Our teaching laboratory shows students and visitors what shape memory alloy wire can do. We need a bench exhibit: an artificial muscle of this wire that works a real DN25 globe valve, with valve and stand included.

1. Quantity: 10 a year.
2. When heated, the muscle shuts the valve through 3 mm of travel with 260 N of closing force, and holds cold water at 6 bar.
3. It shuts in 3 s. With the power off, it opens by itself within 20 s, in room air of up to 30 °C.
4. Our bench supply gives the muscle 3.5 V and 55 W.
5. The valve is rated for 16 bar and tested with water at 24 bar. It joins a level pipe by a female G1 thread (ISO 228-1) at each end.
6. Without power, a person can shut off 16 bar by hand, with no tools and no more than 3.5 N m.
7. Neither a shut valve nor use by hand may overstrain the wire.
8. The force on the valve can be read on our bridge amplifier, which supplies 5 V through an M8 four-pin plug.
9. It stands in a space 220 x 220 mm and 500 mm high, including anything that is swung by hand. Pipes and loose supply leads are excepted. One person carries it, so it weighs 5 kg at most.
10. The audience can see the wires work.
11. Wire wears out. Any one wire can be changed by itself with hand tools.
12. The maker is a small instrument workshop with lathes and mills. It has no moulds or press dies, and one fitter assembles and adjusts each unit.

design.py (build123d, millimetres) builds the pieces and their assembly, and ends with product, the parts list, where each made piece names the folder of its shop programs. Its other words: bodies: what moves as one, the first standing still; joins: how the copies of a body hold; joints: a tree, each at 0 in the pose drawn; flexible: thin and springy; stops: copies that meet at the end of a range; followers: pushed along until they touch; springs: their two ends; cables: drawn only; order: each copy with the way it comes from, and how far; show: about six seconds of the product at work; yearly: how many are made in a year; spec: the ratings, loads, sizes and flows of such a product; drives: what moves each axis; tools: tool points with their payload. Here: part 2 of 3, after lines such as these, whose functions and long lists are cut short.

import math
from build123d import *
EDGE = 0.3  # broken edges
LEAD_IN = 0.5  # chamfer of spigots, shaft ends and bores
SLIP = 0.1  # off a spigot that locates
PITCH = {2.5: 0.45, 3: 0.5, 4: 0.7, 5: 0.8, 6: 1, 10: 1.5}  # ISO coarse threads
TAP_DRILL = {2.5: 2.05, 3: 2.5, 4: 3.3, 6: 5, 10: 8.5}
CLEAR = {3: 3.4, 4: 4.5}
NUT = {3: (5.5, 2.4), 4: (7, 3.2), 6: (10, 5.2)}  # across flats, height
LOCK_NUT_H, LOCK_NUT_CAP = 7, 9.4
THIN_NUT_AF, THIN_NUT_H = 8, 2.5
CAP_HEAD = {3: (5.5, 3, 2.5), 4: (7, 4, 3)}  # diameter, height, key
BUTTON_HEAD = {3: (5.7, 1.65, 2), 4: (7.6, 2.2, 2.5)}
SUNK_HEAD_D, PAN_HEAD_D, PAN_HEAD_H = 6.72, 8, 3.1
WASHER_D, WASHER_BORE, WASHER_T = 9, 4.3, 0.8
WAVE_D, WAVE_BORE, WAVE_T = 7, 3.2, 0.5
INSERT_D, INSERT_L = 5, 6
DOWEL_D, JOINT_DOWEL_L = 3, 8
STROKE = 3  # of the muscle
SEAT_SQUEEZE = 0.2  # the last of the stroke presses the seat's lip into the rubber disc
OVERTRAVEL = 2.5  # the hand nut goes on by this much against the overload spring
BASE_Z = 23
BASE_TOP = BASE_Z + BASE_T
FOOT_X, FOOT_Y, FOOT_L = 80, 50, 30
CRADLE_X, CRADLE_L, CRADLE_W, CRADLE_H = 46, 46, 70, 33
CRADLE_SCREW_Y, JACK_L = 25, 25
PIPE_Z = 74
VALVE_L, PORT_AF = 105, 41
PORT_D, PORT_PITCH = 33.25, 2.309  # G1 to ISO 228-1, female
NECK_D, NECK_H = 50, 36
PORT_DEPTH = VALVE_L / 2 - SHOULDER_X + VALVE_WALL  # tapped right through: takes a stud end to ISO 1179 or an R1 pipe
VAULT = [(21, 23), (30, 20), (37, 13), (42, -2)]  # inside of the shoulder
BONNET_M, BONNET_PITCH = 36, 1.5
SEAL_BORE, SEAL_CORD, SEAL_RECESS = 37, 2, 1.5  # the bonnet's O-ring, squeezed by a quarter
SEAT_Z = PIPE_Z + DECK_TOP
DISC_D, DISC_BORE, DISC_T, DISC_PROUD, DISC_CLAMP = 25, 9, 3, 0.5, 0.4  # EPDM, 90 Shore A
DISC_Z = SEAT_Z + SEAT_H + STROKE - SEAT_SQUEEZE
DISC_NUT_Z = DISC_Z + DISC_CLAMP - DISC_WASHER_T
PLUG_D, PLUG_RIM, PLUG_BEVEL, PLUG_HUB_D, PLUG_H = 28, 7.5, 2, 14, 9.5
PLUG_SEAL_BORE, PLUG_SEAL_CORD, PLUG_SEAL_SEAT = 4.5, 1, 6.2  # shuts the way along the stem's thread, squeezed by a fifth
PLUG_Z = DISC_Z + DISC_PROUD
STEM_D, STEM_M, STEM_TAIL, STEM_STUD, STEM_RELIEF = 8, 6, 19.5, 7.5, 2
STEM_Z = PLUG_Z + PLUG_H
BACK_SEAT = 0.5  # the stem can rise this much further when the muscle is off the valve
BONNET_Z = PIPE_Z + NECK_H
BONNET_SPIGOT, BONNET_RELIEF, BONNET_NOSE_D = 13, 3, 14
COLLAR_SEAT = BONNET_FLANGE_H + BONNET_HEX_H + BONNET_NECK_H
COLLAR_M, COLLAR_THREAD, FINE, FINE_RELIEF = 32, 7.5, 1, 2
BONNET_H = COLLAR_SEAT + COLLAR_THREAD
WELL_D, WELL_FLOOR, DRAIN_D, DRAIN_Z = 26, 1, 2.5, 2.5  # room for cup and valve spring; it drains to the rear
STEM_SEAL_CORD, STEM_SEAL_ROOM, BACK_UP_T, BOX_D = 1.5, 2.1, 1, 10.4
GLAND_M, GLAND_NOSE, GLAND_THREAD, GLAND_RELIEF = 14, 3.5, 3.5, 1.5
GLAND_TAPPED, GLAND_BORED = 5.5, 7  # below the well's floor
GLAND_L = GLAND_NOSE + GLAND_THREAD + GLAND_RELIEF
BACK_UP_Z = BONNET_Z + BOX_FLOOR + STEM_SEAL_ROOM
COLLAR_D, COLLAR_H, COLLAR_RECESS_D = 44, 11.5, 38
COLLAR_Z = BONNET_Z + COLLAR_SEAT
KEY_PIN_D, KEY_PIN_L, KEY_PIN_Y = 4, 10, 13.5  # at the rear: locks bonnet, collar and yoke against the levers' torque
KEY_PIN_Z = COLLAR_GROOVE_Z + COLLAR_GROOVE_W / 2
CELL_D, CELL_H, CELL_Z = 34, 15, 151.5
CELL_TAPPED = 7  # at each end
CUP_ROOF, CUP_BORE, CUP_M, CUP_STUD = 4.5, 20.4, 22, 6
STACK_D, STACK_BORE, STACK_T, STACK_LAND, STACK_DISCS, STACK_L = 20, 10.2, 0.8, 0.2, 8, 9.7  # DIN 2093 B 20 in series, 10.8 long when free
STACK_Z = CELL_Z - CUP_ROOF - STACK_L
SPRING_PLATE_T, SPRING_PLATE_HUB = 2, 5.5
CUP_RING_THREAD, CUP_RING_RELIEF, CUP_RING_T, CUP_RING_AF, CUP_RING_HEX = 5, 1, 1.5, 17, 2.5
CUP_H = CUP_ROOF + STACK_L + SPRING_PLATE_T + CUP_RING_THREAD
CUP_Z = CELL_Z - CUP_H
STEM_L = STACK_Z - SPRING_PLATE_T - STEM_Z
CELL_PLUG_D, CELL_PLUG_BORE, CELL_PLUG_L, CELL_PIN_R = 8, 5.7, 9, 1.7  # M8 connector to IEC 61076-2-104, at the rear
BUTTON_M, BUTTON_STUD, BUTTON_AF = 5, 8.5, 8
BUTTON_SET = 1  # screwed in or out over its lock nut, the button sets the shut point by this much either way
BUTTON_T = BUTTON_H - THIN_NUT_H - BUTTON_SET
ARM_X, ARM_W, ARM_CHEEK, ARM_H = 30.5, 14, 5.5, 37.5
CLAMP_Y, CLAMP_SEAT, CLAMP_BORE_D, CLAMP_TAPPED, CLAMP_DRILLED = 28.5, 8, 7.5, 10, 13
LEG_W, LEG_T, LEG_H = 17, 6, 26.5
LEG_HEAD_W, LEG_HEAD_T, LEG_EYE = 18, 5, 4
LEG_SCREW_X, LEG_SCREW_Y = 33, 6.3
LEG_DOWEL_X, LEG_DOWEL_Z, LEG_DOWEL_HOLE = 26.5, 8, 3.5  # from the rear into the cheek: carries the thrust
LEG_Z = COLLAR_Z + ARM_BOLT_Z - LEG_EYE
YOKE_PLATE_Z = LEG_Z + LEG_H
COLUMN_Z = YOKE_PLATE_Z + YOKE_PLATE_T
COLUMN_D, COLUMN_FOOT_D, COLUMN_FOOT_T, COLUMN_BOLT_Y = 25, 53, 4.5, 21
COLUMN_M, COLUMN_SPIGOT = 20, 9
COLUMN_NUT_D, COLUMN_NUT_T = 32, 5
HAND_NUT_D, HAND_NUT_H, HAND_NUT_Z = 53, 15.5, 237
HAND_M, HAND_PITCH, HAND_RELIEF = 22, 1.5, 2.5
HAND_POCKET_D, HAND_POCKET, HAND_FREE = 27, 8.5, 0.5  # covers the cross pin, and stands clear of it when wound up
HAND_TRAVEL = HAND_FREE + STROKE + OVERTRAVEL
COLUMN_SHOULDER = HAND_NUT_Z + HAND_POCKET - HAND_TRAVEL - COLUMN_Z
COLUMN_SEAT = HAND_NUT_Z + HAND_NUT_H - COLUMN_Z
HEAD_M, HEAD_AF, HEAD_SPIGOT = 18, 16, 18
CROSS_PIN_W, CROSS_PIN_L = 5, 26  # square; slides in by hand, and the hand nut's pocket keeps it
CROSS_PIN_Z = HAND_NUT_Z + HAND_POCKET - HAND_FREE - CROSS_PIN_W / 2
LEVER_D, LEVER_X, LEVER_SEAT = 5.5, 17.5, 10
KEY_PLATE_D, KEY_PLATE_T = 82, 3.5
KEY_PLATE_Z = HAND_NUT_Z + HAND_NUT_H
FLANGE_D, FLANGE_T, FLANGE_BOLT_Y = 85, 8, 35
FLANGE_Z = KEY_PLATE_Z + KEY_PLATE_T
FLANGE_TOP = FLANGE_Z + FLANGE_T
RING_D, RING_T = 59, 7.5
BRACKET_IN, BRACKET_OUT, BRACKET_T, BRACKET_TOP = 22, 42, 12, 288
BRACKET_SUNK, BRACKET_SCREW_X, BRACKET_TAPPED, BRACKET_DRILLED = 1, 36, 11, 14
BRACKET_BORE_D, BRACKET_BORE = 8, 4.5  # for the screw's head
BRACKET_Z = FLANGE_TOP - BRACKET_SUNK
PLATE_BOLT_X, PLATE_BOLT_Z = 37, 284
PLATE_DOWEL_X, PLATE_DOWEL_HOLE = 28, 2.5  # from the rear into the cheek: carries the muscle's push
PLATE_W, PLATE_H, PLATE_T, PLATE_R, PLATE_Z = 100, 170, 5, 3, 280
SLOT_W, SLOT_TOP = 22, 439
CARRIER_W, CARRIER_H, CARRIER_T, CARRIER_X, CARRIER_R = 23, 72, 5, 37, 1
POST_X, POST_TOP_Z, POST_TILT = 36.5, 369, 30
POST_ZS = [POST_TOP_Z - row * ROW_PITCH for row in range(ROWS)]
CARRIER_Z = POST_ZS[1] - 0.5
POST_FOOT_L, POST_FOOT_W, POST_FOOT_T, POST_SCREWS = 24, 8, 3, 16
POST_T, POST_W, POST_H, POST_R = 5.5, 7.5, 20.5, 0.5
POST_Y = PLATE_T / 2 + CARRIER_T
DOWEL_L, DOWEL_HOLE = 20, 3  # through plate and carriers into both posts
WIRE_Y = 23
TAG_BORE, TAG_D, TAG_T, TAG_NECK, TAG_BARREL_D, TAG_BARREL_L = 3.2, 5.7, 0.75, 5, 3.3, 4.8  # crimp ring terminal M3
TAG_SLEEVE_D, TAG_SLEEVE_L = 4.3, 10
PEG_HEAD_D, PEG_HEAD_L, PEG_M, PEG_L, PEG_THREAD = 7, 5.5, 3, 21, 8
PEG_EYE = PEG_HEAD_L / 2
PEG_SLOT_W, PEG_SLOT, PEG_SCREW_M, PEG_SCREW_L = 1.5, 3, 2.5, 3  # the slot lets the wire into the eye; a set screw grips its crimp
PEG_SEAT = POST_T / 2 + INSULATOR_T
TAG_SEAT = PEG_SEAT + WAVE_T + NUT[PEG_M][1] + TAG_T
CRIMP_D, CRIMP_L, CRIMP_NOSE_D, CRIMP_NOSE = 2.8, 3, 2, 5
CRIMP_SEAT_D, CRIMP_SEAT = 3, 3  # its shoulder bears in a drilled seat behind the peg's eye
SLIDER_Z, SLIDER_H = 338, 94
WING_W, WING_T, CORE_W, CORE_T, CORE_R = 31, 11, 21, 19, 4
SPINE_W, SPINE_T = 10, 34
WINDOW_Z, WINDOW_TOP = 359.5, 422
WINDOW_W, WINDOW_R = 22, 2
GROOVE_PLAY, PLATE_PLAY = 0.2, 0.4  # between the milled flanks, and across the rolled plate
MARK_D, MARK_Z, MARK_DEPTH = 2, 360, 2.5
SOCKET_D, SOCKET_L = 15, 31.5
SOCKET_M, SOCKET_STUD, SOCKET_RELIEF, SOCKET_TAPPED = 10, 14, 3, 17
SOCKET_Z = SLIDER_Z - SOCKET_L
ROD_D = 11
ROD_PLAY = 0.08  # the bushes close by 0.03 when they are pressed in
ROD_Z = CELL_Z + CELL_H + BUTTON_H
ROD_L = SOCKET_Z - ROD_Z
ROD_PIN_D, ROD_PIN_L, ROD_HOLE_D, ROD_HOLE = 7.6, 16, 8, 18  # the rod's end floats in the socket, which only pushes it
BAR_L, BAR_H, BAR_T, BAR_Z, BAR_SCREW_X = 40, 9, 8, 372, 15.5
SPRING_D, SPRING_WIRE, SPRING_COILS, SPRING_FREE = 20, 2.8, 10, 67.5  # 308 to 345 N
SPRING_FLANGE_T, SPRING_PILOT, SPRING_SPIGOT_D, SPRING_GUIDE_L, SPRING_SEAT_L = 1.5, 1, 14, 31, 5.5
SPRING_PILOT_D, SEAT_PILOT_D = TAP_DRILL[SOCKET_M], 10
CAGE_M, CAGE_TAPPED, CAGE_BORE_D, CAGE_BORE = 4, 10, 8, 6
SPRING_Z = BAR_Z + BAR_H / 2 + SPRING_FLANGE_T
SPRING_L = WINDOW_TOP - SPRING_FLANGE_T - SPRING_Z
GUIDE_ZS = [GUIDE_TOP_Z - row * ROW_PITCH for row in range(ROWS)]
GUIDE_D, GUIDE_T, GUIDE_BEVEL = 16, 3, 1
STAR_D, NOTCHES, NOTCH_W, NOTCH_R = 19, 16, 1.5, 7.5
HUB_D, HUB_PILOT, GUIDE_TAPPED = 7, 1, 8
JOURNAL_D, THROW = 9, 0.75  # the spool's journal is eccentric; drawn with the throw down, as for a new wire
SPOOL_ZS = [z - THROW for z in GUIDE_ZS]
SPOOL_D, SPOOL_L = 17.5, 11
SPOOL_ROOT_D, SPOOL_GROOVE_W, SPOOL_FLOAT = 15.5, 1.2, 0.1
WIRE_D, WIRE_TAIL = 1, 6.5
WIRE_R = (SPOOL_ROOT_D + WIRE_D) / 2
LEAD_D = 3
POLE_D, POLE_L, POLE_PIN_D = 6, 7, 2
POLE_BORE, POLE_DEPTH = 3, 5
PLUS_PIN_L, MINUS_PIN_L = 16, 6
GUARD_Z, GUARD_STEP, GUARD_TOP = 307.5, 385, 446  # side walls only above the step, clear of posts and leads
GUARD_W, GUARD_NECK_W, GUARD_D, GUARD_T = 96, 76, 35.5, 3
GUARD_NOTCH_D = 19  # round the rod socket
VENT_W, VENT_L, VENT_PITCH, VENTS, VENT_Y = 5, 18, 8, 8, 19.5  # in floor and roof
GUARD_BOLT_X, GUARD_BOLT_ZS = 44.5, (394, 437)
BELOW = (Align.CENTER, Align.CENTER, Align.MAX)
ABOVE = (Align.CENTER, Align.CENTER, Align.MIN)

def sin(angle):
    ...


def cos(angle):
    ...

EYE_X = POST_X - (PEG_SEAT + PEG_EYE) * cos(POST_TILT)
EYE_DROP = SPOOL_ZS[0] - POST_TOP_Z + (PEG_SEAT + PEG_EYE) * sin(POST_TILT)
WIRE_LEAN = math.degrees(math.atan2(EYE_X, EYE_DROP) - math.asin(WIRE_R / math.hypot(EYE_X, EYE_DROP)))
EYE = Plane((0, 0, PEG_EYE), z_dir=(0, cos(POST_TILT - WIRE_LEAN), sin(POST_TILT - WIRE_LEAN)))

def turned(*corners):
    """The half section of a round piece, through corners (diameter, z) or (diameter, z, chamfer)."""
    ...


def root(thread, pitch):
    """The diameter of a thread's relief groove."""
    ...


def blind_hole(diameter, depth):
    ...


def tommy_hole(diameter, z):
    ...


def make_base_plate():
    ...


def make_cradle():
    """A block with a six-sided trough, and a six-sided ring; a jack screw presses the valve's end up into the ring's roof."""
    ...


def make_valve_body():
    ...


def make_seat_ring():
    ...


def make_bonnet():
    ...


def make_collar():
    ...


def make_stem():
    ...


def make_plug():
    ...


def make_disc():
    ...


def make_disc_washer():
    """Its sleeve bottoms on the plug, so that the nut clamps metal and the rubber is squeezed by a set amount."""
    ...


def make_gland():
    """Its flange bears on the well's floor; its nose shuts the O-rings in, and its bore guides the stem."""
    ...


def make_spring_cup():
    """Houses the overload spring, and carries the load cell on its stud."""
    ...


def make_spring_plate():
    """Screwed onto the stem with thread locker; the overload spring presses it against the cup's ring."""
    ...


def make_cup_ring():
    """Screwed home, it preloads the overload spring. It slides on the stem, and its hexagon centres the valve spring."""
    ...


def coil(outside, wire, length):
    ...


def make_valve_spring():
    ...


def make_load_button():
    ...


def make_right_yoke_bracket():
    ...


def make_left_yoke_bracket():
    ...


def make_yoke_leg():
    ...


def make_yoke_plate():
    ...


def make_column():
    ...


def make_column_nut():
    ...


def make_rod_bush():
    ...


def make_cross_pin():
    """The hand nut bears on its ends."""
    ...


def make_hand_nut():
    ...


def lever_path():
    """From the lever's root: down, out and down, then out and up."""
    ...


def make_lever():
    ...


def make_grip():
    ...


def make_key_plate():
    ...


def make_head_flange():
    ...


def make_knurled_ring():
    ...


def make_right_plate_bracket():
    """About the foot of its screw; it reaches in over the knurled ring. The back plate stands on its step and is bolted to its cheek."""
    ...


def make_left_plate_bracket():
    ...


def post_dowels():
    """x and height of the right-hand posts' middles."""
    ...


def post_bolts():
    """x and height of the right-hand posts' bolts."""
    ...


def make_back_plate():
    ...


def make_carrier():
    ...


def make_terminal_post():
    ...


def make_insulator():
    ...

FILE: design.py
def make_terminal_peg():
    """A wire's crimp hooks into its head; the lead's ring lies between its two nuts, metal on metal."""
    with BuildPart() as peg:
        revolve(turned((0, -PEG_L), (PEG_M, -PEG_L, 0.35), (PEG_M, 0), (PEG_HEAD_D, 0), (PEG_HEAD_D, PEG_HEAD_L, EDGE), (0, PEG_HEAD_L)), Axis.Z)
        with Locations(EYE):
            Cylinder((CRIMP_NOSE_D + SLIP) / 2, 2 * PEG_HEAD_D, mode=Mode.SUBTRACT)
        with Locations(EYE.offset(PEG_HEAD_D)):
            add(blind_hole(CRIMP_SEAT_D, PEG_HEAD_D - CRIMP_SEAT), mode=Mode.SUBTRACT)
        with Locations((0, 0, PEG_HEAD_L)):
            Box(PEG_SLOT_W, 2 * PEG_HEAD_D, PEG_SLOT, align=BELOW, mode=Mode.SUBTRACT)
        with Locations((0, 0, PEG_EYE)):  # tapped right through, for a left or a right post
            Cylinder(PEG_SCREW_M / 2, 2 * PEG_HEAD_D, rotation=(0, 90, 0), mode=Mode.SUBTRACT)
    return peg.part


def make_slider():
    """Two blocks that straddle the plate's slot, joined by a spine on each face; the return spring stands between them."""
    low, high = WINDOW_Z - SLIDER_Z, WINDOW_TOP - SLIDER_Z
    with BuildPart() as slider:
        with BuildSketch():
            Rectangle(WING_W, WING_T)
            RectangleRounded(CORE_W, CORE_T, CORE_R)
            with Locations(((SLOT_W - GROOVE_PLAY) / 2, 0)):
                Rectangle(WING_W, PLATE_T + PLATE_PLAY, align=(Align.MIN, Align.CENTER), mode=Mode.SUBTRACT)
            with Locations((-(SLOT_W - GROOVE_PLAY) / 2, 0)):
                Rectangle(WING_W, PLATE_T + PLATE_PLAY, align=(Align.MAX, Align.CENTER), mode=Mode.SUBTRACT)
        extrude(amount=SLIDER_H)
        with Locations((0, 0, low)):
            Box(WING_W, SPINE_T, high - low, align=ABOVE, mode=Mode.SUBTRACT)
        Box(SPINE_W, SPINE_T, SLIDER_H, align=ABOVE)
        with BuildSketch(Plane.YZ):
            with Locations((0, (low + high) / 2)):
                RectangleRounded(WINDOW_W, high - low, WINDOW_R)
        extrude(amount=SPINE_W / 2, both=True, mode=Mode.SUBTRACT)
        for side in (-1, 1):
            for z in GUIDE_ZS:
                with Locations(Plane((0, side * SPINE_T / 2, z - SLIDER_Z), z_dir=(0, side, 0))):
                    Cylinder(HUB_D / 2, HUB_PILOT, align=BELOW, mode=Mode.SUBTRACT)
                    Cylinder(4 / 2, GUIDE_TAPPED, align=BELOW, mode=Mode.SUBTRACT)
                    Cylinder(TAP_DRILL[4] / 2, SPINE_T / 2, align=BELOW, mode=Mode.SUBTRACT)
            with Locations(Plane((0, side * SPINE_T / 2, MARK_Z - SLIDER_Z), z_dir=(0, side, 0))):
                Cylinder(MARK_D / 2, MARK_DEPTH, align=BELOW, mode=Mode.SUBTRACT)
        Cylinder(SPRING_PILOT_D / 2, high + SPRING_PILOT + LEAD_IN, align=ABOVE, mode=Mode.SUBTRACT)  # the cage screw's way, and the spring guide's pilot
        Cylinder(SOCKET_M / 2, SOCKET_TAPPED, align=ABOVE, mode=Mode.SUBTRACT)
    return slider.part


def make_rod_socket():
    relief, top = root(SOCKET_M, PITCH[SOCKET_M]), SOCKET_L + SOCKET_STUD
    with BuildPart() as socket:
        revolve(turned((0, ROD_HOLE + 0.3 * ROD_HOLE_D), (ROD_HOLE_D, ROD_HOLE), (ROD_HOLE_D, 0, EDGE), (SOCKET_D, 0, EDGE), (SOCKET_D, SOCKET_L, EDGE),
                       (relief, SOCKET_L), (relief, SOCKET_L + SOCKET_RELIEF), (SOCKET_M, SOCKET_L + SOCKET_RELIEF), (SOCKET_M, top, 1), (0, top)), Axis.Z)
        add(tommy_hole(SOCKET_D, (ROD_HOLE + SOCKET_L) / 2), mode=Mode.SUBTRACT)
    return socket.part


def make_push_rod():
    shaft = ROD_D - ROD_PLAY
    with BuildPart() as rod:
        revolve(turned((0, 0), (shaft, 0, 0.8), (shaft, ROD_L), (ROD_PIN_D, ROD_L), (ROD_PIN_D, ROD_L + ROD_PIN_L, LEAD_IN), (0, ROD_L + ROD_PIN_L)), Axis.Z)
        with Locations((0, 0, CROSS_PIN_Z - ROD_Z)):
            Box(ROD_D, CROSS_PIN_W, CROSS_PIN_W, mode=Mode.SUBTRACT)
    return rod.part


def make_spring_bar():
    """Lies on the plate at z = 0; the two bars share the hole for the spring seat's pilot."""
    with BuildPart() as bar:
        with BuildSketch():
            SlotOverall(BAR_L, BAR_H)
            with GridLocations(2 * BAR_SCREW_X, 0, 2, 1):
                Circle(CLEAR[3] / 2, mode=Mode.SUBTRACT)
        extrude(amount=BAR_T)
        with Locations(Plane((0, BAR_H / 2, -PLATE_T / 2), z_dir=(0, 1, 0))):
            Cylinder(SEAT_PILOT_D / 2, BAR_H, align=BELOW, mode=Mode.SUBTRACT)
    return bar.part


def make_return_spring():
    return coil(SPRING_D, SPRING_WIRE, SPRING_L)


def make_spring_guide():
    """About the spring's upper end. It lies under the slider's top block, and takes the cage screw."""
    pilot, top, tapped = SPRING_PILOT_D - SLIP, SPRING_FLANGE_T + SPRING_PILOT, CAGE_TAPPED - SPRING_GUIDE_L
    with BuildPart() as guide:
        revolve(turned((CAGE_M, -SPRING_GUIDE_L), (SPRING_SPIGOT_D, -SPRING_GUIDE_L, 1), (SPRING_SPIGOT_D, 0), (SPRING_D, 0), (SPRING_D, SPRING_FLANGE_T, 1),
                       (pilot, SPRING_FLANGE_T), (pilot, top, EDGE), (CLEAR[CAGE_M], top), (CLEAR[CAGE_M], tapped), (CAGE_M, tapped)), Axis.Z)
    return guide.part


def make_spring_seat():
    """About the spring's lower end. It bridges both bars, and holds the cage screw's head."""
    pilot, low = SEAT_PILOT_D - SLIP, -SPRING_FLANGE_T - SPRING_PILOT
    with BuildPart() as seat:
        revolve(turned((CAGE_BORE_D, low), (pilot, low, EDGE), (pilot, -SPRING_FLANGE_T), (SPRING_D, -SPRING_FLANGE_T, EDGE), (SPRING_D, 0), (SPRING_SPIGOT_D, 0),
                       (SPRING_SPIGOT_D, SPRING_SEAT_L, 1), (CLEAR[CAGE_M], SPRING_SEAT_L), (CLEAR[CAGE_M], low + CAGE_BORE), (CAGE_BORE_D, low + CAGE_BORE)), Axis.Z)
    return seat.part


def guide_wheel(diameter):
    """A wire's tensioner: turned by its notches, it lifts the spool by up to twice the throw, and its screw locks it."""
    pilot, top = HUB_D - SLIP, SPOOL_L + GUIDE_T
    with BuildPart() as guide:
        revolve(turned((0, SLIP - HUB_PILOT), (pilot, SLIP - HUB_PILOT, EDGE), (pilot, SPOOL_L), (diameter, SPOOL_L), (diameter, top, GUIDE_BEVEL), (0, top)), Axis.Z)
        with Locations((0, -THROW, 0)):
            Cylinder((JOURNAL_D - SLIP) / 2, SPOOL_L, align=ABOVE)
        Hole(CLEAR[4] / 2)
        with BuildSketch(Plane.XY.offset(SPOOL_L)):
            with PolarLocations(NOTCH_R + diameter / 4, NOTCHES):
                SlotCenterToCenter(diameter / 2, NOTCH_W)
        extrude(amount=GUIDE_T, mode=Mode.SUBTRACT)
    return guide.part


def make_wire_guide():
    return guide_wheel(GUIDE_D)


def make_notched_guide():
    return guide_wheel(STAR_D)


def make_guide_spool():
    """Keeps the hot, live wire off the slider."""
    low, high = (WIRE_Y - SPINE_T / 2 + end * SPOOL_GROOVE_W / 2 for end in (-1, 1))
    top = SPOOL_L - SPOOL_FLOAT
    with BuildPart() as spool:
        revolve(turned((JOURNAL_D, 0), (SPOOL_D, 0, EDGE), (SPOOL_D, low), (SPOOL_ROOT_D, low), (SPOOL_ROOT_D, high), (SPOOL_D, high),
                       (SPOOL_D, top, EDGE), (JOURNAL_D, top, EDGE)), Axis.Z)
    return spool.part


def make_guard():
    """Lies on the plate at z = 0, and is cemented from clear sheet. Below its side walls the posts keep fingers out, and the leads leave."""
    step, top = GUARD_STEP - GUARD_Z, GUARD_TOP - GUARD_Z
    corner = (Align.CENTER, Align.MIN, Align.MIN)
    with BuildPart() as guard:
        Box(GUARD_W, step, GUARD_D, align=corner)
        with Locations((0, step, 0)):
            Box(GUARD_NECK_W, top - step, GUARD_D, align=corner)
            Box(PLATE_W, top - step, GUARD_T, align=corner)  # ears for the bolts
        with Locations((0, GUARD_T, 0)):
            Box(GUARD_W + 2, step - GUARD_T, GUARD_D - GUARD_T, align=corner, mode=Mode.SUBTRACT)
            Box(GUARD_NECK_W - 2 * GUARD_T, top - 2 * GUARD_T, GUARD_D - GUARD_T, align=corner, mode=Mode.SUBTRACT)
        with Locations((0, 0, -PLATE_T / 2)):
            Cylinder(GUARD_NOTCH_D / 2, 3 * GUARD_T, rotation=(90, 0, 0), mode=Mode.SUBTRACT)
        with Locations((0, 0, VENT_Y)):
            with GridLocations(VENT_PITCH, 0, VENTS, 1):
                Box(VENT_W, 3 * top, VENT_L, mode=Mode.SUBTRACT)
        with Locations(*[(side * GUARD_BOLT_X, z - GUARD_Z, 0) for side in (-1, 1) for z in GUARD_BOLT_ZS]):
            Cylinder(CLEAR[3] / 2, GUARD_T, align=ABOVE, mode=Mode.SUBTRACT)
    return guard.part


# Bought parts

def make_muscle_wire():
    """One V of two branches, about the middle of its spool, in the plane XY."""
    along = Vector(-sin(WIRE_LEAN), cos(WIRE_LEAN))
    tail = Vector(EYE_X, -EYE_DROP) - along * WIRE_TAIL
    with BuildPart() as wire:
        with BuildLine() as path:
            arc = CenterArc((0, 0), WIRE_R, WIRE_LEAN, 90 - WIRE_LEAN)
            Line(tail, arc @ 0)
            mirror(about=Plane.YZ)
        with BuildSketch(Plane(tail, z_dir=along)):
            Circle(WIRE_D / 2)
        sweep(path=path.wire())
    return wire.part


def make_wire_crimp():
    with BuildPart() as crimp:
        revolve(turned((WIRE_D, -CRIMP_NOSE), (CRIMP_NOSE_D, -CRIMP_NOSE, 0.2), (CRIMP_NOSE_D, 0.3 * (CRIMP_NOSE_D - CRIMP_SEAT_D)),
                       (CRIMP_D, 0.3 * (CRIMP_D - CRIMP_SEAT_D)), (CRIMP_D, CRIMP_L, 0.2), (WIRE_D, CRIMP_L)), Axis.Z)
    return crimp.part


def make_ring_terminal():
    with BuildPart() as terminal:
        with BuildSketch():
            Circle(TAG_D / 2)
            with Locations((TAG_NECK / 2 - 0.1, 0)):
                Rectangle(TAG_NECK - 0.2, 0.85 * TAG_BARREL_D)
            Circle(TAG_BORE / 2, mode=Mode.SUBTRACT)
        extrude(amount=TAG_T)
        with BuildSketch(Plane.YZ.offset(TAG_NECK - 0.8)):
            with Locations((0, TAG_BARREL_D / 2)):
                Circle(TAG_BARREL_D / 2)
                Circle(TAG_BARREL_D / 2 - TAG_T, mode=Mode.SUBTRACT)
        extrude(amount=TAG_BARREL_L)
    return terminal.part


def make_terminal_sleeve():
    with BuildPart() as sleeve:
        with BuildSketch(Plane.YZ.offset(TAG_NECK)):
            with Locations((0, TAG_BARREL_D / 2)):
                Circle(TAG_SLEEVE_D / 2)
                Circle(TAG_BARREL_D / 2 + 0.03, mode=Mode.SUBTRACT)
        extrude(amount=TAG_SLEEVE_L)
    return sleeve.part


def make_pole(pin):
    """The three leads of one pole end in its barrel; the supply's clip takes its pin."""
    with BuildPart() as pole:
        revolve(turned((0, POLE_DEPTH), (POLE_BORE, POLE_DEPTH), (POLE_BORE, 0), (POLE_D, 0, 1), (POLE_D, POLE_L, 1.5), (POLE_PIN_D, POLE_L), (POLE_PIN_D, POLE_L + pin, LEAD_IN), (0, POLE_L + pin)), Axis.Z)
    return pole.part


def make_load_cell():
    floor = CELL_H - CELL_TAPPED
    with BuildPart() as cell:
        revolve(turned((0, CELL_TAPPED), (STEM_M, CELL_TAPPED), (STEM_M, 0), (CELL_D, 0, LEAD_IN), (CELL_D, CELL_H, LEAD_IN),
                       (BUTTON_M, CELL_H), (BUTTON_M, floor), (0, floor)), Axis.Z)
        with Locations(Plane((0, CELL_D / 2, CELL_H / 2), z_dir=(0, 1, 0))):
            Cylinder(CELL_PLUG_D / 2, 1, align=BELOW)
            Cylinder(CELL_PLUG_D / 2, CELL_PLUG_L, align=ABOVE)
            Cylinder(CELL_PLUG_BORE / 2, CELL_PLUG_L, align=ABOVE, mode=Mode.SUBTRACT)
            with PolarLocations(CELL_PIN_R, 4, 45):
                Cylinder(0.5, CELL_PLUG_L - 2, align=ABOVE)
    return cell.part


def make_overload_spring():
    """The discs stand rim on rim and bore on bore, with a rim at each end."""
    outer, inner, height = STACK_D / 2, STACK_BORE / 2, STACK_L / STACK_DISCS
    with BuildPart() as stack:
        with BuildSketch(Plane.XZ):
            for k in range(STACK_DISCS):
                rim, way = (k + k % 2) * height, (-1) ** k
                corners = [(outer - STACK_LAND, 0), (outer, 0), (outer, STACK_T), (inner + STACK_LAND, height), (inner, height), (inner, height - STACK_T)]
                Polygon(*[(r, rim + way * z) for r, z in corners][::way], align=None)
        revolve(axis=Axis.Z)
    return stack.part


def make_o_ring(bore, cord):
    with BuildPart() as seal:
        Torus((bore + cord) / 2, cord / 2)
    return seal.part


def make_nut(thread, flats, height):
    corner = flats / cos(30) + 0.02
    with BuildPart() as nut:
        with BuildSketch():
            RegularPolygon(flats / 2, 6, major_radius=False)
        extrude(amount=height)
        bevel = (corner - flats) * 0.4
        revolve(turned((thread, 0), (corner, 0, bevel), (corner, height, bevel), (thread, height)), Axis.Z, mode=Mode.INTERSECT)
    return nut.part


def make_lock_nut():
    height = NUT[STEM_M][1]
    with BuildPart() as nut:
        add(make_nut(STEM_M, *NUT[STEM_M]))
        revolve(turned((STEM_M, height), (LOCK_NUT_CAP, height), (LOCK_NUT_CAP, LOCK_NUT_H, 0.7), (STEM_M, LOCK_NUT_H)), Axis.Z)
    return nut.part


def shank(thread, length, top=0):
    return turned((0, top), (0, -length), (thread, -length, 0.12 * thread), (thread, top))


def key_socket(key, top):
    with BuildSketch(Plane.XY.offset(top)) as hexagon:
        RegularPolygon(key / 2, 6, major_radius=False)
    return hexagon.sketch


def make_cap_screw(thread, length):
    diameter, height, key = CAP_HEAD[thread]
    with BuildPart() as screw:
        revolve(shank(thread, length), Axis.Z)
        revolve(turned((0, 0), (diameter, 0), (diameter, height, EDGE), (0, height)), Axis.Z)
        extrude(key_socket(key, height), -0.55 * height, mode=Mode.SUBTRACT)
    return screw.part


def make_button_screw(thread, length):
    diameter, height, key = BUTTON_HEAD[thread]
    with BuildPart() as screw:
        revolve(shank(thread, length), Axis.Z)
        with BuildSketch(Plane.XZ):
            with BuildLine():
                Polyline((0.65 * key, height), (0, height), (0, 0), (diameter / 2, 0), (diameter / 2, 0.15 * height))
                RadiusArc((diameter / 2, 0.15 * height), (0.65 * key, height), -0.6 * diameter)
            make_face()
        revolve(axis=Axis.Z)
        extrude(key_socket(key, height), -0.65 * height, mode=Mode.SUBTRACT)
    return screw.part


def make_sunk_screw(length):
    with BuildPart() as screw:
        revolve(shank(3, length), Axis.Z)
        revolve(turned((0, 0), (SUNK_HEAD_D, 0), (0, -SUNK_HEAD_D / 2)), Axis.Z)
        extrude(key_socket(2, 0), -1.2, mode=Mode.SUBTRACT)
    return screw.part


def make_pan_screw(length):
    with BuildPart() as screw:
        Cylinder(PAN_HEAD_D / 2, PAN_HEAD_H, align=ABOVE)
        fillet(screw.edges().sort_by(Axis.Z)[-1], PAN_HEAD_H / 2)
        revolve(shank(4, length), Axis.Z)
        with Locations((0, 0, PAN_HEAD_H)):
            with PolarLocations(0, 2, angular_range=180):
                Box(4, 0.9, 2, align=BELOW, mode=Mode.SUBTRACT)
    return screw.part


def make_set_screw(thread, length):
    with BuildPart() as screw:
        revolve(shank(thread, length), Axis.Z)
        extrude(key_socket(thread / 2, 0), -0.4 * thread, mode=Mode.SUBTRACT)
    return screw.part


def make_dowel(diameter, length):
    with BuildPart() as dowel:
        Cylinder(diameter / 2, length, align=ABOVE)
        chamfer(dowel.edges().filter_by(GeomType.CIRCLE), diameter / 10)
    return dowel.part


def make_insert():
    with BuildPart() as insert:
        Cylinder(INSERT_D / 2, INSERT_L, align=BELOW)
        Hole(4 / 2)
    return insert.part


# Places

FRONT, REAR, LEFT, RIGHT = -1, 1, -1, 1
FACES, SIDES = (FRONT, REAR), (LEFT, RIGHT)
FLIP = Rot(180, 0, 0)


def up(z, x=0, y=0):
    return Pos(x, y, z)


def down(z, x=0, y=0):
    return Pos(x, y, z) * FLIP


def facing(face, x, depth, z):
    """A piece whose z points out of the front or the rear, that far from the middle plane, and whose y is up."""
    return Plane((x, face * depth, z), x_dir=(-face, 0, 0), z_dir=(0, face, 0)).location


def terminal(face, side, z):
    """A post's place: x along its peg, outward and up."""
    return Plane((side * POST_X, face * POST_Y, z), x_dir=(side * cos(POST_TILT), 0, sin(POST_TILT)), z_dir=(0, face, 0)).location


def on_peg(face, side, z, along, way):
    """A place on a peg's axis: z points outward (way 1) or inward (-1), y down the slope of the post's foot."""
    axis, slope = Vector(side * cos(POST_TILT), 0, sin(POST_TILT)), Vector(side * sin(POST_TILT), 0, -cos(POST_TILT))
    return Plane(Vector(side * POST_X, face * WIRE_Y, z) + axis * along, x_dir=slope.cross(axis * way), z_dir=axis * way).location


def peg_screw(face, side, z):
    """A set screw's place: in the peg's head from the open side, with its tip on the crimp."""
    eye = on_peg(face, side, z, -PEG_SEAT - PEG_EYE, -1).position
    return facing(face, eye.X, WIRE_Y + CRIMP_NOSE_D / 2 + PEG_SCREW_L, eye.Z)


TERMINALS = [(face, side, z) for face in FACES for side in SIDES for z in POST_ZS]
GUIDES = [(face, z) for face in FACES for z in GUIDE_ZS]
SPOOLS = [(face, z) for face in FACES for z in SPOOL_ZS]
FEET = [(side * FOOT_X, face * FOOT_Y) for side in SIDES for face in FACES]
CRADLE_SCREWS = [(side * CRADLE_X, face * CRADLE_SCREW_Y) for side in SIDES for face in FACES]
CRADLE_INSERTS = [(side * CRADLE_X, row * CRADLE_SCREW_Y) for side in SIDES for row in (-1, 0, 1)]
POST_BOLTS = [(side * x, z) for side in SIDES for x, z in post_bolts()]
LEVERS = [Rot(0, 0, turn) * up(HAND_NUT_Z + LEVER_SEAT, LEVER_X) for turn in (180, 0)]
POLES = {FRONT: Plane((-112, -20, 295), z_dir=(-0.9, 0, 0.42)), REAR: Plane((-97, 20, 300), z_dir=(-0.3, 0.3, 0.9))}

if __name__ == "__main__":
    cradle, yoke_leg, rod_bush, lever, grip = make_cradle(), make_yoke_leg(), make_rod_bush(), make_lever(), make_grip()
    carrier, post, insulator, peg = make_carrier(), make_terminal_post(), make_insulator(), make_terminal_peg()
    spring_bar, guide, notched_guide, spool = make_spring_bar(), make_wire_guide(), make_notched_guide(), make_guide_spool()
    stem_seal, wire, crimp, tag, tag_sleeve = make_o_ring(STEM_D, STEM_SEAL_CORD), make_muscle_wire(), make_wire_crimp(), make_ring_terminal(), make_terminal_sleeve()
    nut3, nut4, washer, insert = make_nut(3, *NUT[3]), make_nut(4, *NUT[4]), coil(WASHER_D, (WASHER_D - WASHER_BORE) / 2, WASHER_T), make_insert()
    foot, cradle_screw, leg_screw, dowel = make_pan_screw(FOOT_L), make_button_screw(4, 10), make_sunk_screw(10), make_dowel(DOWEL_D, DOWEL_L)
    leg_bolt, plate_bolt, bar_bolt, guide_screw = make_button_screw(3, 16), make_button_screw(3, 12), make_button_screw(3, 25), make_button_screw(4, 20)
    column_bolt, flange_bolt, post_bolt, bracket_screw = make_cap_screw(3, 16), make_cap_screw(3, 20), make_cap_screw(3, 25), make_cap_screw(4, 12)
    lever_tip = Plane(lever_path() @ 1, z_dir=lever_path() % 1).location
    jack_screw, crimp_screw = make_set_screw(4, JACK_L), make_set_screw(PEG_SCREW_M, PEG_SCREW_L)
    joint_dowel, wave_washer = make_dowel(DOWEL_D, JOINT_DOWEL_L), coil(WAVE_D, (WAVE_D - WAVE_BORE) / 2, WAVE_T)
    guard, guard_bolt = make_guard(), make_button_screw(3, 16)

    assembly = Compound(children=[
        up(BASE_Z) * make_base_plate(),  # Base plate-1
        *[down(PAN_HEAD_H, x, y) * foot for x, y in FEET],  # Foot screw
        *[up(z, x, y) * nut4 for z in (PAN_HEAD_H, BASE_Z - WASHER_T - NUT[4][1], BASE_TOP + WASHER_T) for x, y in FEET],  # Foot nut
        *[up(z, x, y) * washer for z in (BASE_Z - WASHER_T, BASE_TOP) for x, y in FEET],  # Foot washer
        *[Rot(0, 0, turn) * up(BASE_TOP, CRADLE_X) * cradle for turn in (180, 0)],  # Cradle
        *[down(BASE_TOP, x, y) * insert for x, y in CRADLE_INSERTS],  # Cradle insert
        *[down(BASE_Z, x, y) * cradle_screw for x, y in CRADLE_SCREWS],  # Cradle screw
        *[down(PIPE_Z - PORT_AF / 2 / cos(30) - JACK_L, side * CRADLE_X) * jack_screw for side in SIDES],  # Jack screw
        up(PIPE_Z) * make_valve_body(),  # Valve body-1
        up(SEAT_Z) * make_seat_ring(),  # Seat ring-1
        up(BONNET_Z - SEAL_RECESS / 2) * make_o_ring(SEAL_BORE, SEAL_CORD),  # Bonnet seal-1
        up(BONNET_Z) * make_bonnet(),  # Bonnet-1
        up(COLLAR_Z) * make_collar(),  # Collar-1
        facing(REAR, 0, KEY_PIN_Y, COLLAR_Z + KEY_PIN_Z) * make_dowel(KEY_PIN_D, KEY_PIN_L),  # Key pin-1
        *[up(z) * stem_seal for z in (BACK_UP_Z - STEM_SEAL_ROOM / 2, BACK_UP_Z + BACK_UP_T + STEM_SEAL_ROOM / 2)],  # Stem seal
        up(BACK_UP_Z) * coil(BOX_D, (BOX_D - STEM_D) / 2, BACK_UP_T),  # Back-up ring-1
        up(BONNET_Z + WELL_FLOOR) * make_gland(),  # Gland-1
        up(STEM_Z) * make_stem(),  # Stem-1
        up(STEM_Z - STEM_RELIEF / 2) * make_o_ring(PLUG_SEAL_BORE, PLUG_SEAL_CORD),  # Plug seal-1
        up(PLUG_Z) * make_plug(),  # Plug-1
        up(DISC_Z) * make_disc(),  # Disc-1
        up(DISC_NUT_Z) * make_disc_washer(),  # Disc washer-1
        down(DISC_NUT_Z) * make_lock_nut(),  # Disc nut-1
        up(BONNET_Z + WELL_FLOOR) * make_valve_spring(),  # Valve spring-1
        up(CUP_Z) * make_spring_cup(),  # Spring cup-1
        up(STACK_Z) * make_overload_spring(),  # Overload spring-1
        up(STACK_Z - SPRING_PLATE_T) * make_spring_plate(),  # Spring plate-1
        up(CUP_Z) * make_cup_ring(),  # Cup ring-1
        up(CELL_Z) * make_load_cell(),  # Load cell-1
        up(ROD_Z - BUTTON_T) * make_load_button(),  # Load button-1
        up(CELL_Z + CELL_H) * make_nut(BUTTON_M, THIN_NUT_AF, THIN_NUT_H),  # Button nut-1
        up(COLLAR_Z) * make_left_yoke_bracket(),  # Left yoke bracket-1
        up(COLLAR_Z) * make_right_yoke_bracket(),  # Right yoke bracket-1
        Pos(CLAMP_SEAT, CLAMP_Y, COLLAR_Z + COLLAR_H / 2) * Rot(0, 90, 0) * make_cap_screw(4, 16),  # Clamp screw-1
        *[Rot(0, 0, turn) * up(LEG_Z, ARM_X) * yoke_leg for turn in (180, 0)],  # Yoke leg
        *[facing(FRONT, side * ARM_X, LEG_T / 2 + ARM_CHEEK, LEG_Z + LEG_EYE) * leg_bolt for side in SIDES],  # Leg bolt
        *[facing(REAR, side * ARM_X, LEG_T / 2, LEG_Z + LEG_EYE) * nut3 for side in SIDES],  # Leg nut
        *[facing(REAR, side * LEG_DOWEL_X, EDGE - LEG_T / 2 - LEG_DOWEL_HOLE, LEG_Z + LEG_DOWEL_Z) * joint_dowel for side in SIDES],  # Leg dowel
        up(YOKE_PLATE_Z) * make_yoke_plate(),  # Yoke plate-1
        *[up(COLUMN_Z, side * LEG_SCREW_X, face * LEG_SCREW_Y) * leg_screw for side in SIDES for face in FACES],  # Leg screw
        up(COLUMN_Z) * make_column(),  # Column-1
        up(YOKE_PLATE_Z - COLUMN_NUT_T) * make_column_nut(),  # Column nut-1
        *[down(YOKE_PLATE_Z, 0, face * COLUMN_BOLT_Y) * column_bolt for face in FACES],  # Column bolt
        *[up(COLUMN_Z + COLUMN_FOOT_T, 0, face * COLUMN_BOLT_Y) * nut3 for face in FACES],  # Column bolt nut
        *[place * rod_bush for place in (down(COLUMN_Z - COLUMN_SPIGOT), up(KEY_PLATE_Z + HEAD_SPIGOT))],  # Rod bush
        up(ROD_Z) * make_push_rod(),  # Push rod-1
        up(CROSS_PIN_Z) * make_cross_pin(),  # Cross pin-1
        up(HAND_NUT_Z) * make_hand_nut(),  # Hand nut-1
        *[place * lever for place in LEVERS],  # Lever
        *[place * lever_tip * grip for place in LEVERS],  # Grip
        up(KEY_PLATE_Z) * make_key_plate(),  # Key plate-1
        up(FLANGE_Z) * make_head_flange(),  # Head flange-1
        up(FLANGE_TOP) * make_knurled_ring(),  # Knurled ring-1
        *[up(FLANGE_TOP, 0, face * FLANGE_BOLT_Y) * flange_bolt for face in FACES],  # Flange bolt
        *[down(KEY_PLATE_Z, 0, face * FLANGE_BOLT_Y) * nut3 for face in FACES],  # Flange nut
        up(BRACKET_Z, -BRACKET_SCREW_X) * make_left_plate_bracket(),  # Left plate bracket-1
        up(BRACKET_Z, BRACKET_SCREW_X) * make_right_plate_bracket(),  # Right plate bracket-1
        *[down(FLANGE_Z + BRACKET_BORE, side * BRACKET_SCREW_X) * bracket_screw for side in SIDES],  # Bracket screw
        facing(FRONT, 0, -PLATE_T / 2, PLATE_Z) * make_back_plate(),  # Back plate-1
        *[facing(FRONT, side * PLATE_BOLT_X, BRACKET_T / 2, PLATE_BOLT_Z) * plate_bolt for side in SIDES],  # Plate bolt
        *[facing(REAR, side * PLATE_BOLT_X, PLATE_T / 2, PLATE_BOLT_Z) * nut3 for side in SIDES],  # Plate nut
        *[facing(REAR, side * PLATE_DOWEL_X, EDGE - PLATE_T / 2 - PLATE_DOWEL_HOLE, PLATE_BOLT_Z) * joint_dowel for side in SIDES],  # Plate dowel
        *[facing(FRONT, side * x, -DOWEL_L / 2, z) * dowel for side in SIDES for x, z in post_dowels()],  # Post dowel
        *[facing(-side, side * CARRIER_X, -side * face * (PLATE_T + CARRIER_T) / 2, CARRIER_Z) * carrier for face in FACES for side in SIDES],  # Carrier
        *[terminal(*spot) * post for spot in TERMINALS],  # Terminal post
        *[facing(FRONT, x, POST_Y + POST_FOOT_T, z) * post_bolt for x, z in POST_BOLTS],  # Post bolt
        *[facing(REAR, x, POST_Y + POST_FOOT_T, z) * nut3 for x, z in POST_BOLTS],  # Post nut
        *[on_peg(*spot, way * POST_T / 2, way) * Rot(0, 0, 30) * insulator for way in (-1, 1) for spot in TERMINALS],  # Insulator
        *[on_peg(*spot, -PEG_SEAT, -1) * peg for spot in TERMINALS],  # Terminal peg
        *[on_peg(*spot, PEG_SEAT, 1) * wave_washer for spot in TERMINALS],  # Peg washer

        *[on_peg(*spot, TAG_SEAT, -1) * Rot(0, 0, 90) * tag for spot in TERMINALS],  # Ring terminal
        *[on_peg(*spot, TAG_SEAT, -1) * Rot(0, 0, 90) * tag_sleeve for spot in TERMINALS],  # Terminal sleeve
        *[on_peg(*spot, along, 1) * nut3 for along in (PEG_SEAT + WAVE_T, TAG_SEAT) for spot in TERMINALS],  # Peg nut
        up(SLIDER_Z) * make_slider(),  # Slider-1
        up(SOCKET_Z) * make_rod_socket(),  # Rod socket-1
        up(SPRING_Z) * make_return_spring(),  # Return spring-1
        up(SPRING_Z + SPRING_L) * make_spring_guide(),  # Spring guide-1
        up(SPRING_Z) * make_spring_seat(),  # Spring seat-1
        *[facing(face, 0, PLATE_T / 2, BAR_Z) * spring_bar for face in FACES],  # Spring bar
        *[facing(FRONT, side * BAR_SCREW_X, PLATE_T / 2 + BAR_T, BAR_Z) * bar_bolt for side in SIDES],  # Bar bolt
        *[facing(REAR, side * BAR_SCREW_X, PLATE_T / 2 + BAR_T, BAR_Z) * nut3 for side in SIDES],  # Bar nut
        *[facing(face, 0, SPINE_T / 2, z) * spool for face, z in SPOOLS],  # Guide spool
        *[facing(face, 0, SPINE_T / 2, z) * guide for face, z in GUIDES if z != GUIDE_ZS[1]],  # Wire guide
        *[facing(face, 0, SPINE_T / 2, GUIDE_ZS[1]) * notched_guide for face in FACES],  # Notched guide
        *[facing(face, 0, SPINE_T / 2 + SPOOL_L + GUIDE_T, z) * guide_screw for face, z in GUIDES],  # Guide screw
        *[facing(face, 0, WIRE_Y, z) * wire for face, z in SPOOLS],  # Muscle wire
        *[on_peg(*spot, -PEG_SEAT, -1) * EYE.offset(CRIMP_SEAT).location * crimp for spot in TERMINALS],  # Wire crimp
        *[peg_screw(*spot) * crimp_screw for spot in TERMINALS],  # Crimp screw
        *[facing(face, 0, PLATE_T / 2, GUARD_Z) * guard for face in FACES],  # Guard
        *[facing(FRONT, side * GUARD_BOLT_X, PLATE_T / 2 + GUARD_T, z) * guard_bolt for side in SIDES for z in GUARD_BOLT_ZS],  # Guard bolt
        *[facing(REAR, side * GUARD_BOLT_X, PLATE_T / 2 + GUARD_T, z) * nut3 for side in SIDES for z in GUARD_BOLT_ZS],  # Guard nut
        POLES[FRONT].location * make_pole(PLUS_PIN_L),  # Plus pole-1
        POLES[REAR].location * make_pole(MINUS_PIN_L),  # Minus pole-1
    ])


def copies(name, *numbers):
    return [f"{name}-{n}" for n in numbers]


def count(name, last, first=1):
    return copies(name, *range(first, last + 1))


def put(names, way=None, travel=None, **more):
    step = {"put": [names] if isinstance(names, str) else names, **more}
    return {**step, "from": list(way), "travel": travel} if way else step


def group(name, *steps):
    return {"group": name, "steps": list(steps)}


def thread(male, d, pitch, start, end):
    """A thread along the piece's z, or between two points."""
    ends = [[0, 0, at] if isinstance(at, (int, float)) else list(at) for at in (start, end)]
    return {"male": male, "d": d, "pitch": pitch, "from": ends[0], "to": ends[1]}


def made(name, material, finish, *threads):
    entry = {"folder": name.lower().replace(" ", "_"), "material": material, "finish": finish}
    return {name: {**entry, "threads": list(threads)} if threads else entry}


def terminal_steps(number):
    """Insulators, peg, wave washer, nuts and ring terminal of one post."""
    _, side, _ = TERMINALS[number - 1]
    out, back = ([way * side * cos(POST_TILT), 0, way * sin(POST_TILT)] for way in (1, -1))
    return [put(f"Insulator-{number}", back, 3), put(f"Insulator-{number + len(TERMINALS)}", out, 3), put(f"Terminal peg-{number}", back, PEG_L + 1),
            put(f"Peg washer-{number}", out, 8), put(f"Peg nut-{number}", out, 8), put([f"Ring terminal-{number}", f"Terminal sleeve-{number}"], out, 8),
            put(f"Peg nut-{number + len(TERMINALS)}", out, 5)]


def tag_barrel(face, side, row):
    """Where a lead leaves its ring terminal's barrel and its sleeve, each with the way out."""
    place = on_peg(face, side, POST_ZS[row], TAG_SEAT - TAG_BARREL_D / 2, 1)
    way = Vector(side * sin(POST_TILT), 0, -cos(POST_TILT))
    return [(place.position + way * reach, way) for reach in (TAG_NECK - 0.8 + TAG_BARREL_L, TAG_NECK + TAG_SLEEVE_L)]


def lead(start, points, end):
    """A red lead through points; start and end are its straight ends, as pairs of a point and a direction."""
    spots = [start[-1][0], *map(Vector, points), end[0][0]]
    middle = [(spot, (after - before).normalized()) for before, spot, after in zip(spots, spots[1:], spots[2:])]
    return {"d": LEAD_D, "finish": "#d8203a plastic", "through": [["frame", list(spot), list(way)] for spot, way in (*start, *middle, *end)]}


def feed(face, row, *points):
    pole = POLES[face]
    return lead(tag_barrel(face, LEFT, row), points, [(pole.origin + pole.z_dir * depth, pole.z_dir) for depth in (0, POLE_DEPTH)])


def link(row, *points):
    return lead(tag_barrel(FRONT, RIGHT, row), points, [(spot, -way) for spot, way in reversed(tag_barrel(REAR, RIGHT, row))])


BRASS, ALUMINIUM, STAINLESS = "brass C360", "aluminium 6061-T6", "stainless steel 303"
TOP, UNDER, AHEAD, BEHIND, WEST, EAST = (0, 0, 1), (0, 0, -1), (0, -1, 0), (0, 1, 0), (-1, 0, 0), (1, 0, 0)
MUSCLE = "shape memory alloy actuator, two strands of nickel-titanium wire 0.51 mm, 90 C, 2.15 ohm/m, 8 A, trained, crimped to length"
RING_TERMINAL = "crimp ring terminal M3, red, 0.5-1.5 mm2"
HAND_TURNS = HAND_TRAVEL / HAND_PITCH

product = {
    "name": "Shape memory alloy muscle on a DN25 globe valve",
    "yearly": 10,
    "pieces": {
        **made("Base plate", "acrylic", "#aab1b8 plastic"),
        **made("Cradle", "PA12", "white plastic"),
        **made("Valve body", "phosphor bronze", "#6b5646 bronze",
               thread(False, BONNET_M, BONNET_PITCH, NECK_H - SEAL_RECESS, VAULT[0][1]),
               *(thread(False, PORT_D, PORT_PITCH, (side * VALVE_L / 2, 0, 0), (side * (VALVE_L / 2 - PORT_DEPTH), 0, 0)) for side in SIDES)),
        **made("Seat ring", "stainless steel 316", "stainless steel"),
        **made("Bonnet", BRASS, "brass", thread(True, BONNET_M, BONNET_PITCH, -BONNET_RELIEF, -BONNET_SPIGOT),
               thread(True, COLLAR_M, FINE, COLLAR_SEAT + FINE_RELIEF, BONNET_H), thread(False, GLAND_M, FINE, WELL_FLOOR, WELL_FLOOR - GLAND_TAPPED)),
        **made("Collar", BRASS, "brass", thread(False, COLLAR_M, FINE, 0, COLLAR_THREAD)),
        **made("Gland", BRASS, "brass", thread(True, GLAND_M, FINE, GLAND_NOSE - GLAND_L, -GLAND_RELIEF)),
        **made("Stem", STAINLESS, "stainless steel", thread(True, STEM_M, PITCH[STEM_M], -STEM_RELIEF, -STEM_TAIL),
               thread(True, STEM_M, PITCH[STEM_M], STEM_L + STEM_RELIEF, STEM_L + STEM_STUD)),
        **made("Plug", BRASS, "brass", thread(False, STEM_M, PITCH[STEM_M], DISC_T - DISC_PROUD, PLUG_H - STEM_RELIEF)),
        **made("Disc", "rubber EPDM", "black rubber"),
        **made("Disc washer", BRASS, "brass"),
        **made("Valve spring", "stainless steel 304", "stainless steel"),
        **made("Spring cup", BRASS, "brass", thread(False, CUP_M, FINE, 0, CUP_RING_THREAD + LEAD_IN),
               thread(True, STEM_M, PITCH[STEM_M], CUP_H + FINE_RELIEF, CUP_H + CUP_STUD)),
        **made("Spring plate", STAINLESS, "stainless steel", thread(False, STEM_M, PITCH[STEM_M], 0, SPRING_PLATE_T + SPRING_PLATE_HUB)),
        **made("Cup ring", BRASS, "brass", thread(True, CUP_M, FINE, CUP_RING_RELIEF, CUP_RING_THREAD)),
        **made("Load button", STAINLESS, "stainless steel", thread(True, BUTTON_M, PITCH[BUTTON_M], -BUTTON_SET, -BUTTON_STUD)),
        **made("Left yoke bracket", ALUMINIUM, "#8d96a1 anodised aluminium",
               thread(False, 4, PITCH[4], (0, CLAMP_Y, COLLAR_H / 2), (-CLAMP_TAPPED, CLAMP_Y, COLLAR_H / 2))),
        **made("Right yoke bracket", ALUMINIUM, "#8d96a1 anodised aluminium"),
        **made("Yoke leg", BRASS, "brass"),
        **made("Yoke plate", BRASS, "brass"),
        **made("Column", BRASS, "brass", thread(True, COLUMN_M, FINE, -FINE_RELIEF, -COLUMN_SPIGOT),
               thread(True, HAND_M, HAND_PITCH, COLUMN_SHOULDER + HAND_RELIEF, COLUMN_SEAT),
               thread(True, HEAD_M, FINE, COLUMN_SEAT + KEY_PLATE_T + FLANGE_T - 2, COLUMN_SEAT + HEAD_SPIGOT)),
        **made("Column nut", BRASS, "brass", thread(False, COLUMN_M, FINE, 0, COLUMN_NUT_T)),
        **made("Rod bush", "phosphor bronze", "bronze"),
        **made("Push rod", BRASS, "brass"),
        **made("Cross pin", "stainless steel 420", "stainless steel"),
        **made("Hand nut", BRASS, "brass", thread(False, HAND_M, HAND_PITCH, HAND_POCKET, HAND_NUT_H)),
        **made("Lever", "alloy steel 42CrMo4", "#c3c8cf nickel"),
        **made("Grip", BRASS, "brass"),
        **made("Key plate", BRASS, "brass"),
        **made("Head flange", BRASS, "brass"),
        **made("Knurled ring", BRASS, "brass", thread(False, HEAD_M, FINE, 0, RING_T)),
        **made("Left plate bracket", BRASS, "brass"),
        **made("Right plate bracket", BRASS, "brass"),
        **made("Back plate", ALUMINIUM, "aluminium"),
        **made("Carrier", ALUMINIUM, "aluminium"),
        **made("Terminal post", ALUMINIUM, "aluminium"),
        **made("Insulator", "phenolic laminate", "black plastic"),
        **made("Terminal peg", BRASS, "nickel", thread(True, PEG_M, PITCH[PEG_M], PEG_THREAD - PEG_L, -PEG_L)),
        **made("Slider", ALUMINIUM, "#9da3ab nickel", thread(False, SOCKET_M, PITCH[SOCKET_M], 0, SOCKET_TAPPED)),
        **made("Rod socket", STAINLESS, "stainless steel", thread(True, SOCKET_M, PITCH[SOCKET_M], SOCKET_L + SOCKET_RELIEF, SOCKET_L + SOCKET_STUD)),
        **made("Return spring", "spring steel", "zinc flake steel"),
        **made("Spring guide", BRASS, "brass", thread(False, CAGE_M, PITCH[CAGE_M], -SPRING_GUIDE_L, CAGE_TAPPED - SPRING_GUIDE_L)),
        **made("Spring seat", BRASS, "brass"),
        **made("Spring bar", ALUMINIUM, "aluminium"),
        **made("Guide spool", "phenolic laminate", "black plastic"),
        **made("Wire guide", BRASS, "brass"),
        **made("Notched guide", BRASS, "brass"),
        **made("Guard", "acrylic", "clear plastic"),
        "Muscle wire": {"bought": MUSCLE, "material": "nickel-titanium", "finish": "#6e5a3c metal", "grams": 0.45, "flexible": True},
        "Wire crimp": {"bought": MUSCLE, "material": "brass, tinned", "finish": "tinned", "grams": 0.3},
        "Ring terminal": {"bought": RING_TERMINAL, "material": "copper, tinned", "finish": "tin", "grams": 0.42},
        "Terminal sleeve": {"bought": RING_TERMINAL, "material": "pvc", "finish": "#d8203a plastic", "grams": 0.08},
        "Plus pole": {"bought": "crimp pin terminal 4 mm2, pin 2 x 16", "material": "copper, tinned", "finish": "tinned", "grams": 1.5},
        "Minus pole": {"bought": "crimp pin terminal 4 mm2, pin 2 x 6", "material": "copper, tinned", "finish": "tinned", "grams": 1.2},
        "Load cell": {"bought": "compression load cell 1 kN, 34 x 15, M6 base, M5 for a button, 2 mV/V, 5 V, with M8 4-pin connector",
                      "material": "stainless steel", "finish": "white paint", "grams": 75,
                      "threads": [thread(False, STEM_M, PITCH[STEM_M], 0, CELL_TAPPED), thread(False, BUTTON_M, PITCH[BUTTON_M], CELL_H, CELL_H - CELL_TAPPED)]},
        "Bonnet seal": {"bought": "ORING 37x2", "material": "rubber EPDM"},
        "Plug seal": {"bought": "ORING 4.5x1", "material": "rubber EPDM"},
        "Stem seal": {"bought": "ORING 8x1.5", "material": "rubber EPDM"},
        "Back-up ring": {"bought": "PTFE back-up ring 8 x 10.4 x 1", "material": "PTFE", "finish": "white plastic", "grams": 0.08},
        "Overload spring": {"bought": "stack of 8 disc springs DIN 2093 B, 20 x 10.2 x 0.8, 748 N", "material": "spring steel 51CrV4",
                            "finish": "phosphated, dark grey", "grams": 11.7},
        "Cradle insert": {"bought": "INSERT M4x6"},
        "Post bolt": {"bought": "ISO4762 M3x25", "finish": "blackened steel"},
        # Class 10.9: 2 kN an M3 and 4 kN the M4. They hold the joints shut; dowels, tongue and key pin carry thrust and torque.
        **{name: {"bought": size, "finish": "zinc steel"} for name, size in {
            "Clamp screw": "ISO4762 M4x16", "Leg bolt": "ISO7380 M3x16", "Leg nut": "ISO4032 M3", "Plate bolt": "ISO7380 M3x12", "Plate nut": "ISO4032 M3"}.items()},
        **{name: {"bought": size, "finish": "stainless steel"} for name, size in {
            "Foot screw": "ISO7045 M4x30", "Foot nut": "ISO4032 M4", "Foot washer": "ISO7089 M4", "Cradle screw": "ISO7380 M4x10",
            "Jack screw": "ISO4026 M4x25", "Disc nut": "ISO7040 M6", "Leg screw": "ISO10642 M3x10", "Column bolt": "ISO4762 M3x16",
            "Column bolt nut": "ISO4032 M3", "Flange bolt": "ISO4762 M3x20", "Flange nut": "ISO4032 M3", "Bracket screw": "ISO4762 M4x12",
            "Post dowel": "ISO2338 3x20", "Post nut": "ISO4032 M3", "Peg nut": "ISO4032 M3",
            "Key pin": "ISO2338 4x10", "Leg dowel": "ISO2338 3x8", "Plate dowel": "ISO2338 3x8", "Button nut": "ISO4035 M5",
            "Peg washer": "DIN137 M3", "Crimp screw": "ISO4026 M2.5x3",
            "Bar bolt": "ISO7380 M3x25", "Bar nut": "ISO4032 M3", "Guide screw": "ISO7380 M4x20",
            "Guard bolt": "ISO7380 M3x16", "Guard nut": "ISO4032 M3"}.items()},
    },
    "bodies": {
        "frame": ["Base plate-1"],
        "slider": ["Slider-1", "Rod socket-1", "Spring guide-1", *count("Guide spool", 6), *count("Wire guide", 4), *count("Notched guide", 2),
                   *count("Guide screw", 6), *count("Muscle wire", 6)],  # only each wire's bight goes with the slider
        "rod": ["Push rod-1", "Cross pin-1"],
        "cup": ["Spring cup-1", "Cup ring-1", "Load cell-1", "Load button-1", "Button nut-1"],
        "stem": ["Stem-1", "Plug seal-1", "Plug-1", "Disc-1", "Disc washer-1", "Disc nut-1", "Spring plate-1"],
        "hand nut": ["Hand nut-1", *count("Lever", 2), *count("Grip", 2)],
    },
    "joins": [
        ["Seat ring-1", "Valve body-1", "press"],
        ["Key pin-1", "Collar-1", "press"],
        *[[f"Leg dowel-{n}", f"Yoke leg-{n}", "press"] for n in (1, 2)],
        *[[bush, "Column-1", "press"] for bush in count("Rod bush", 2)],
        *[[pin, "Back plate-1", "press"] for pin in (*count("Post dowel", 6), *count("Plate dowel", 2))],
        *[[f"Cradle insert-{n}", f"Cradle-{(n + 2) // 3}", "press"] for n in range(1, len(CRADLE_INSERTS) + 1)],  # knurled and melted in
        *[[f"Lever-{n}", other, "solder"] for n in (1, 2) for other in ("Hand nut-1", f"Grip-{n}")],  # silver solder
        *[[f"{side} yoke bracket-1", "Collar-1", "clamp"] for side in ("Left", "Right")],
    ],
    "joints": [
        {"name": "stroke", "type": "slide", "on": "frame", "moves": "slider", "at": [0, 0, SLIDER_Z], "axis": TOP, "range": [-STROKE, 0]},
        # The rod goes with the slider; the hand nut can push it on, out of the socket, so that the cold wires stay taut.
        {"name": "rod", "type": "slide", "on": "slider", "moves": "rod", "at": [0, 0, CROSS_PIN_Z], "axis": TOP, "range": [-STROKE - OVERTRAVEL, 0]},
        {"name": "valve", "type": "slide", "on": "frame", "moves": "cup", "at": [0, 0, BONNET_Z], "axis": TOP, "range": [-STROKE - OVERTRAVEL, BACK_SEAT]},
        {"name": "overload", "type": "slide", "on": "cup", "moves": "stem", "at": [0, 0, CUP_Z], "axis": TOP, "range": [0, OVERTRAVEL + SEAT_SQUEEZE]},
        # Four turns shut the valve without power. At the column's shoulder the overload spring has 750 N, and the disc 735 N against the 550 N of 16 bar.
        {"name": "override", "type": "screw", "on": "frame", "moves": "hand nut", "at": [0, 0, HAND_NUT_Z], "axis": TOP, "pitch": HAND_PITCH,
         "range": [-360 * HAND_TURNS, 0]},
    ],
    "stops": [
        {"joint": "stroke", "at": 0, "between": ["Slider-1", "Back plate-1"]},
        {"joint": "rod", "at": 0, "between": ["Push rod-1", "Rod socket-1"]},
        {"joint": "overload", "at": 0, "between": ["Spring plate-1", "Cup ring-1"]},
        {"joint": "override", "at": 0, "between": ["Hand nut-1", "Key plate-1"]},
        {"joint": "override", "at": -360 * HAND_TURNS, "between": ["Hand nut-1", "Column-1"]},
    ],
    "followers": [
        {"joint": "rod", "between": ["Cross pin-1", "Hand nut-1"], "toward": 1},
        {"joint": "valve", "between": ["Load button-1", "Push rod-1"], "toward": 1},
        {"joint": "overload", "between": ["Disc-1", "Seat ring-1"], "toward": -1},
    ],
    "springs": [
        {"copy": "Return spring-1", "from": ["frame", [0, 0, SPRING_Z]], "to": ["slider", [0, 0, SPRING_Z + SPRING_L]]},
        {"copy": "Valve spring-1", "from": ["frame", [0, 0, BONNET_Z + WELL_FLOOR]], "to": ["cup", [0, 0, CUP_Z - CUP_RING_T]]},
        {"copy": "Overload spring-1", "from": ["stem", [0, 0, STACK_Z]], "to": ["cup", [0, 0, STACK_Z + STACK_L]]},
        # A wire is no spring: it shortens by heat between its two pegs and its spool, and the springs stretch it again when cold
        *({"copy": f"Muscle wire-{n}", "from": ["frame", [0, face * WIRE_Y, z - EYE_DROP]], "to": ["slider", [0, face * WIRE_Y, z + SPOOL_ROOT_D / 2]]}
          for n, (face, z) in enumerate(SPOOLS, 1)),
    ],
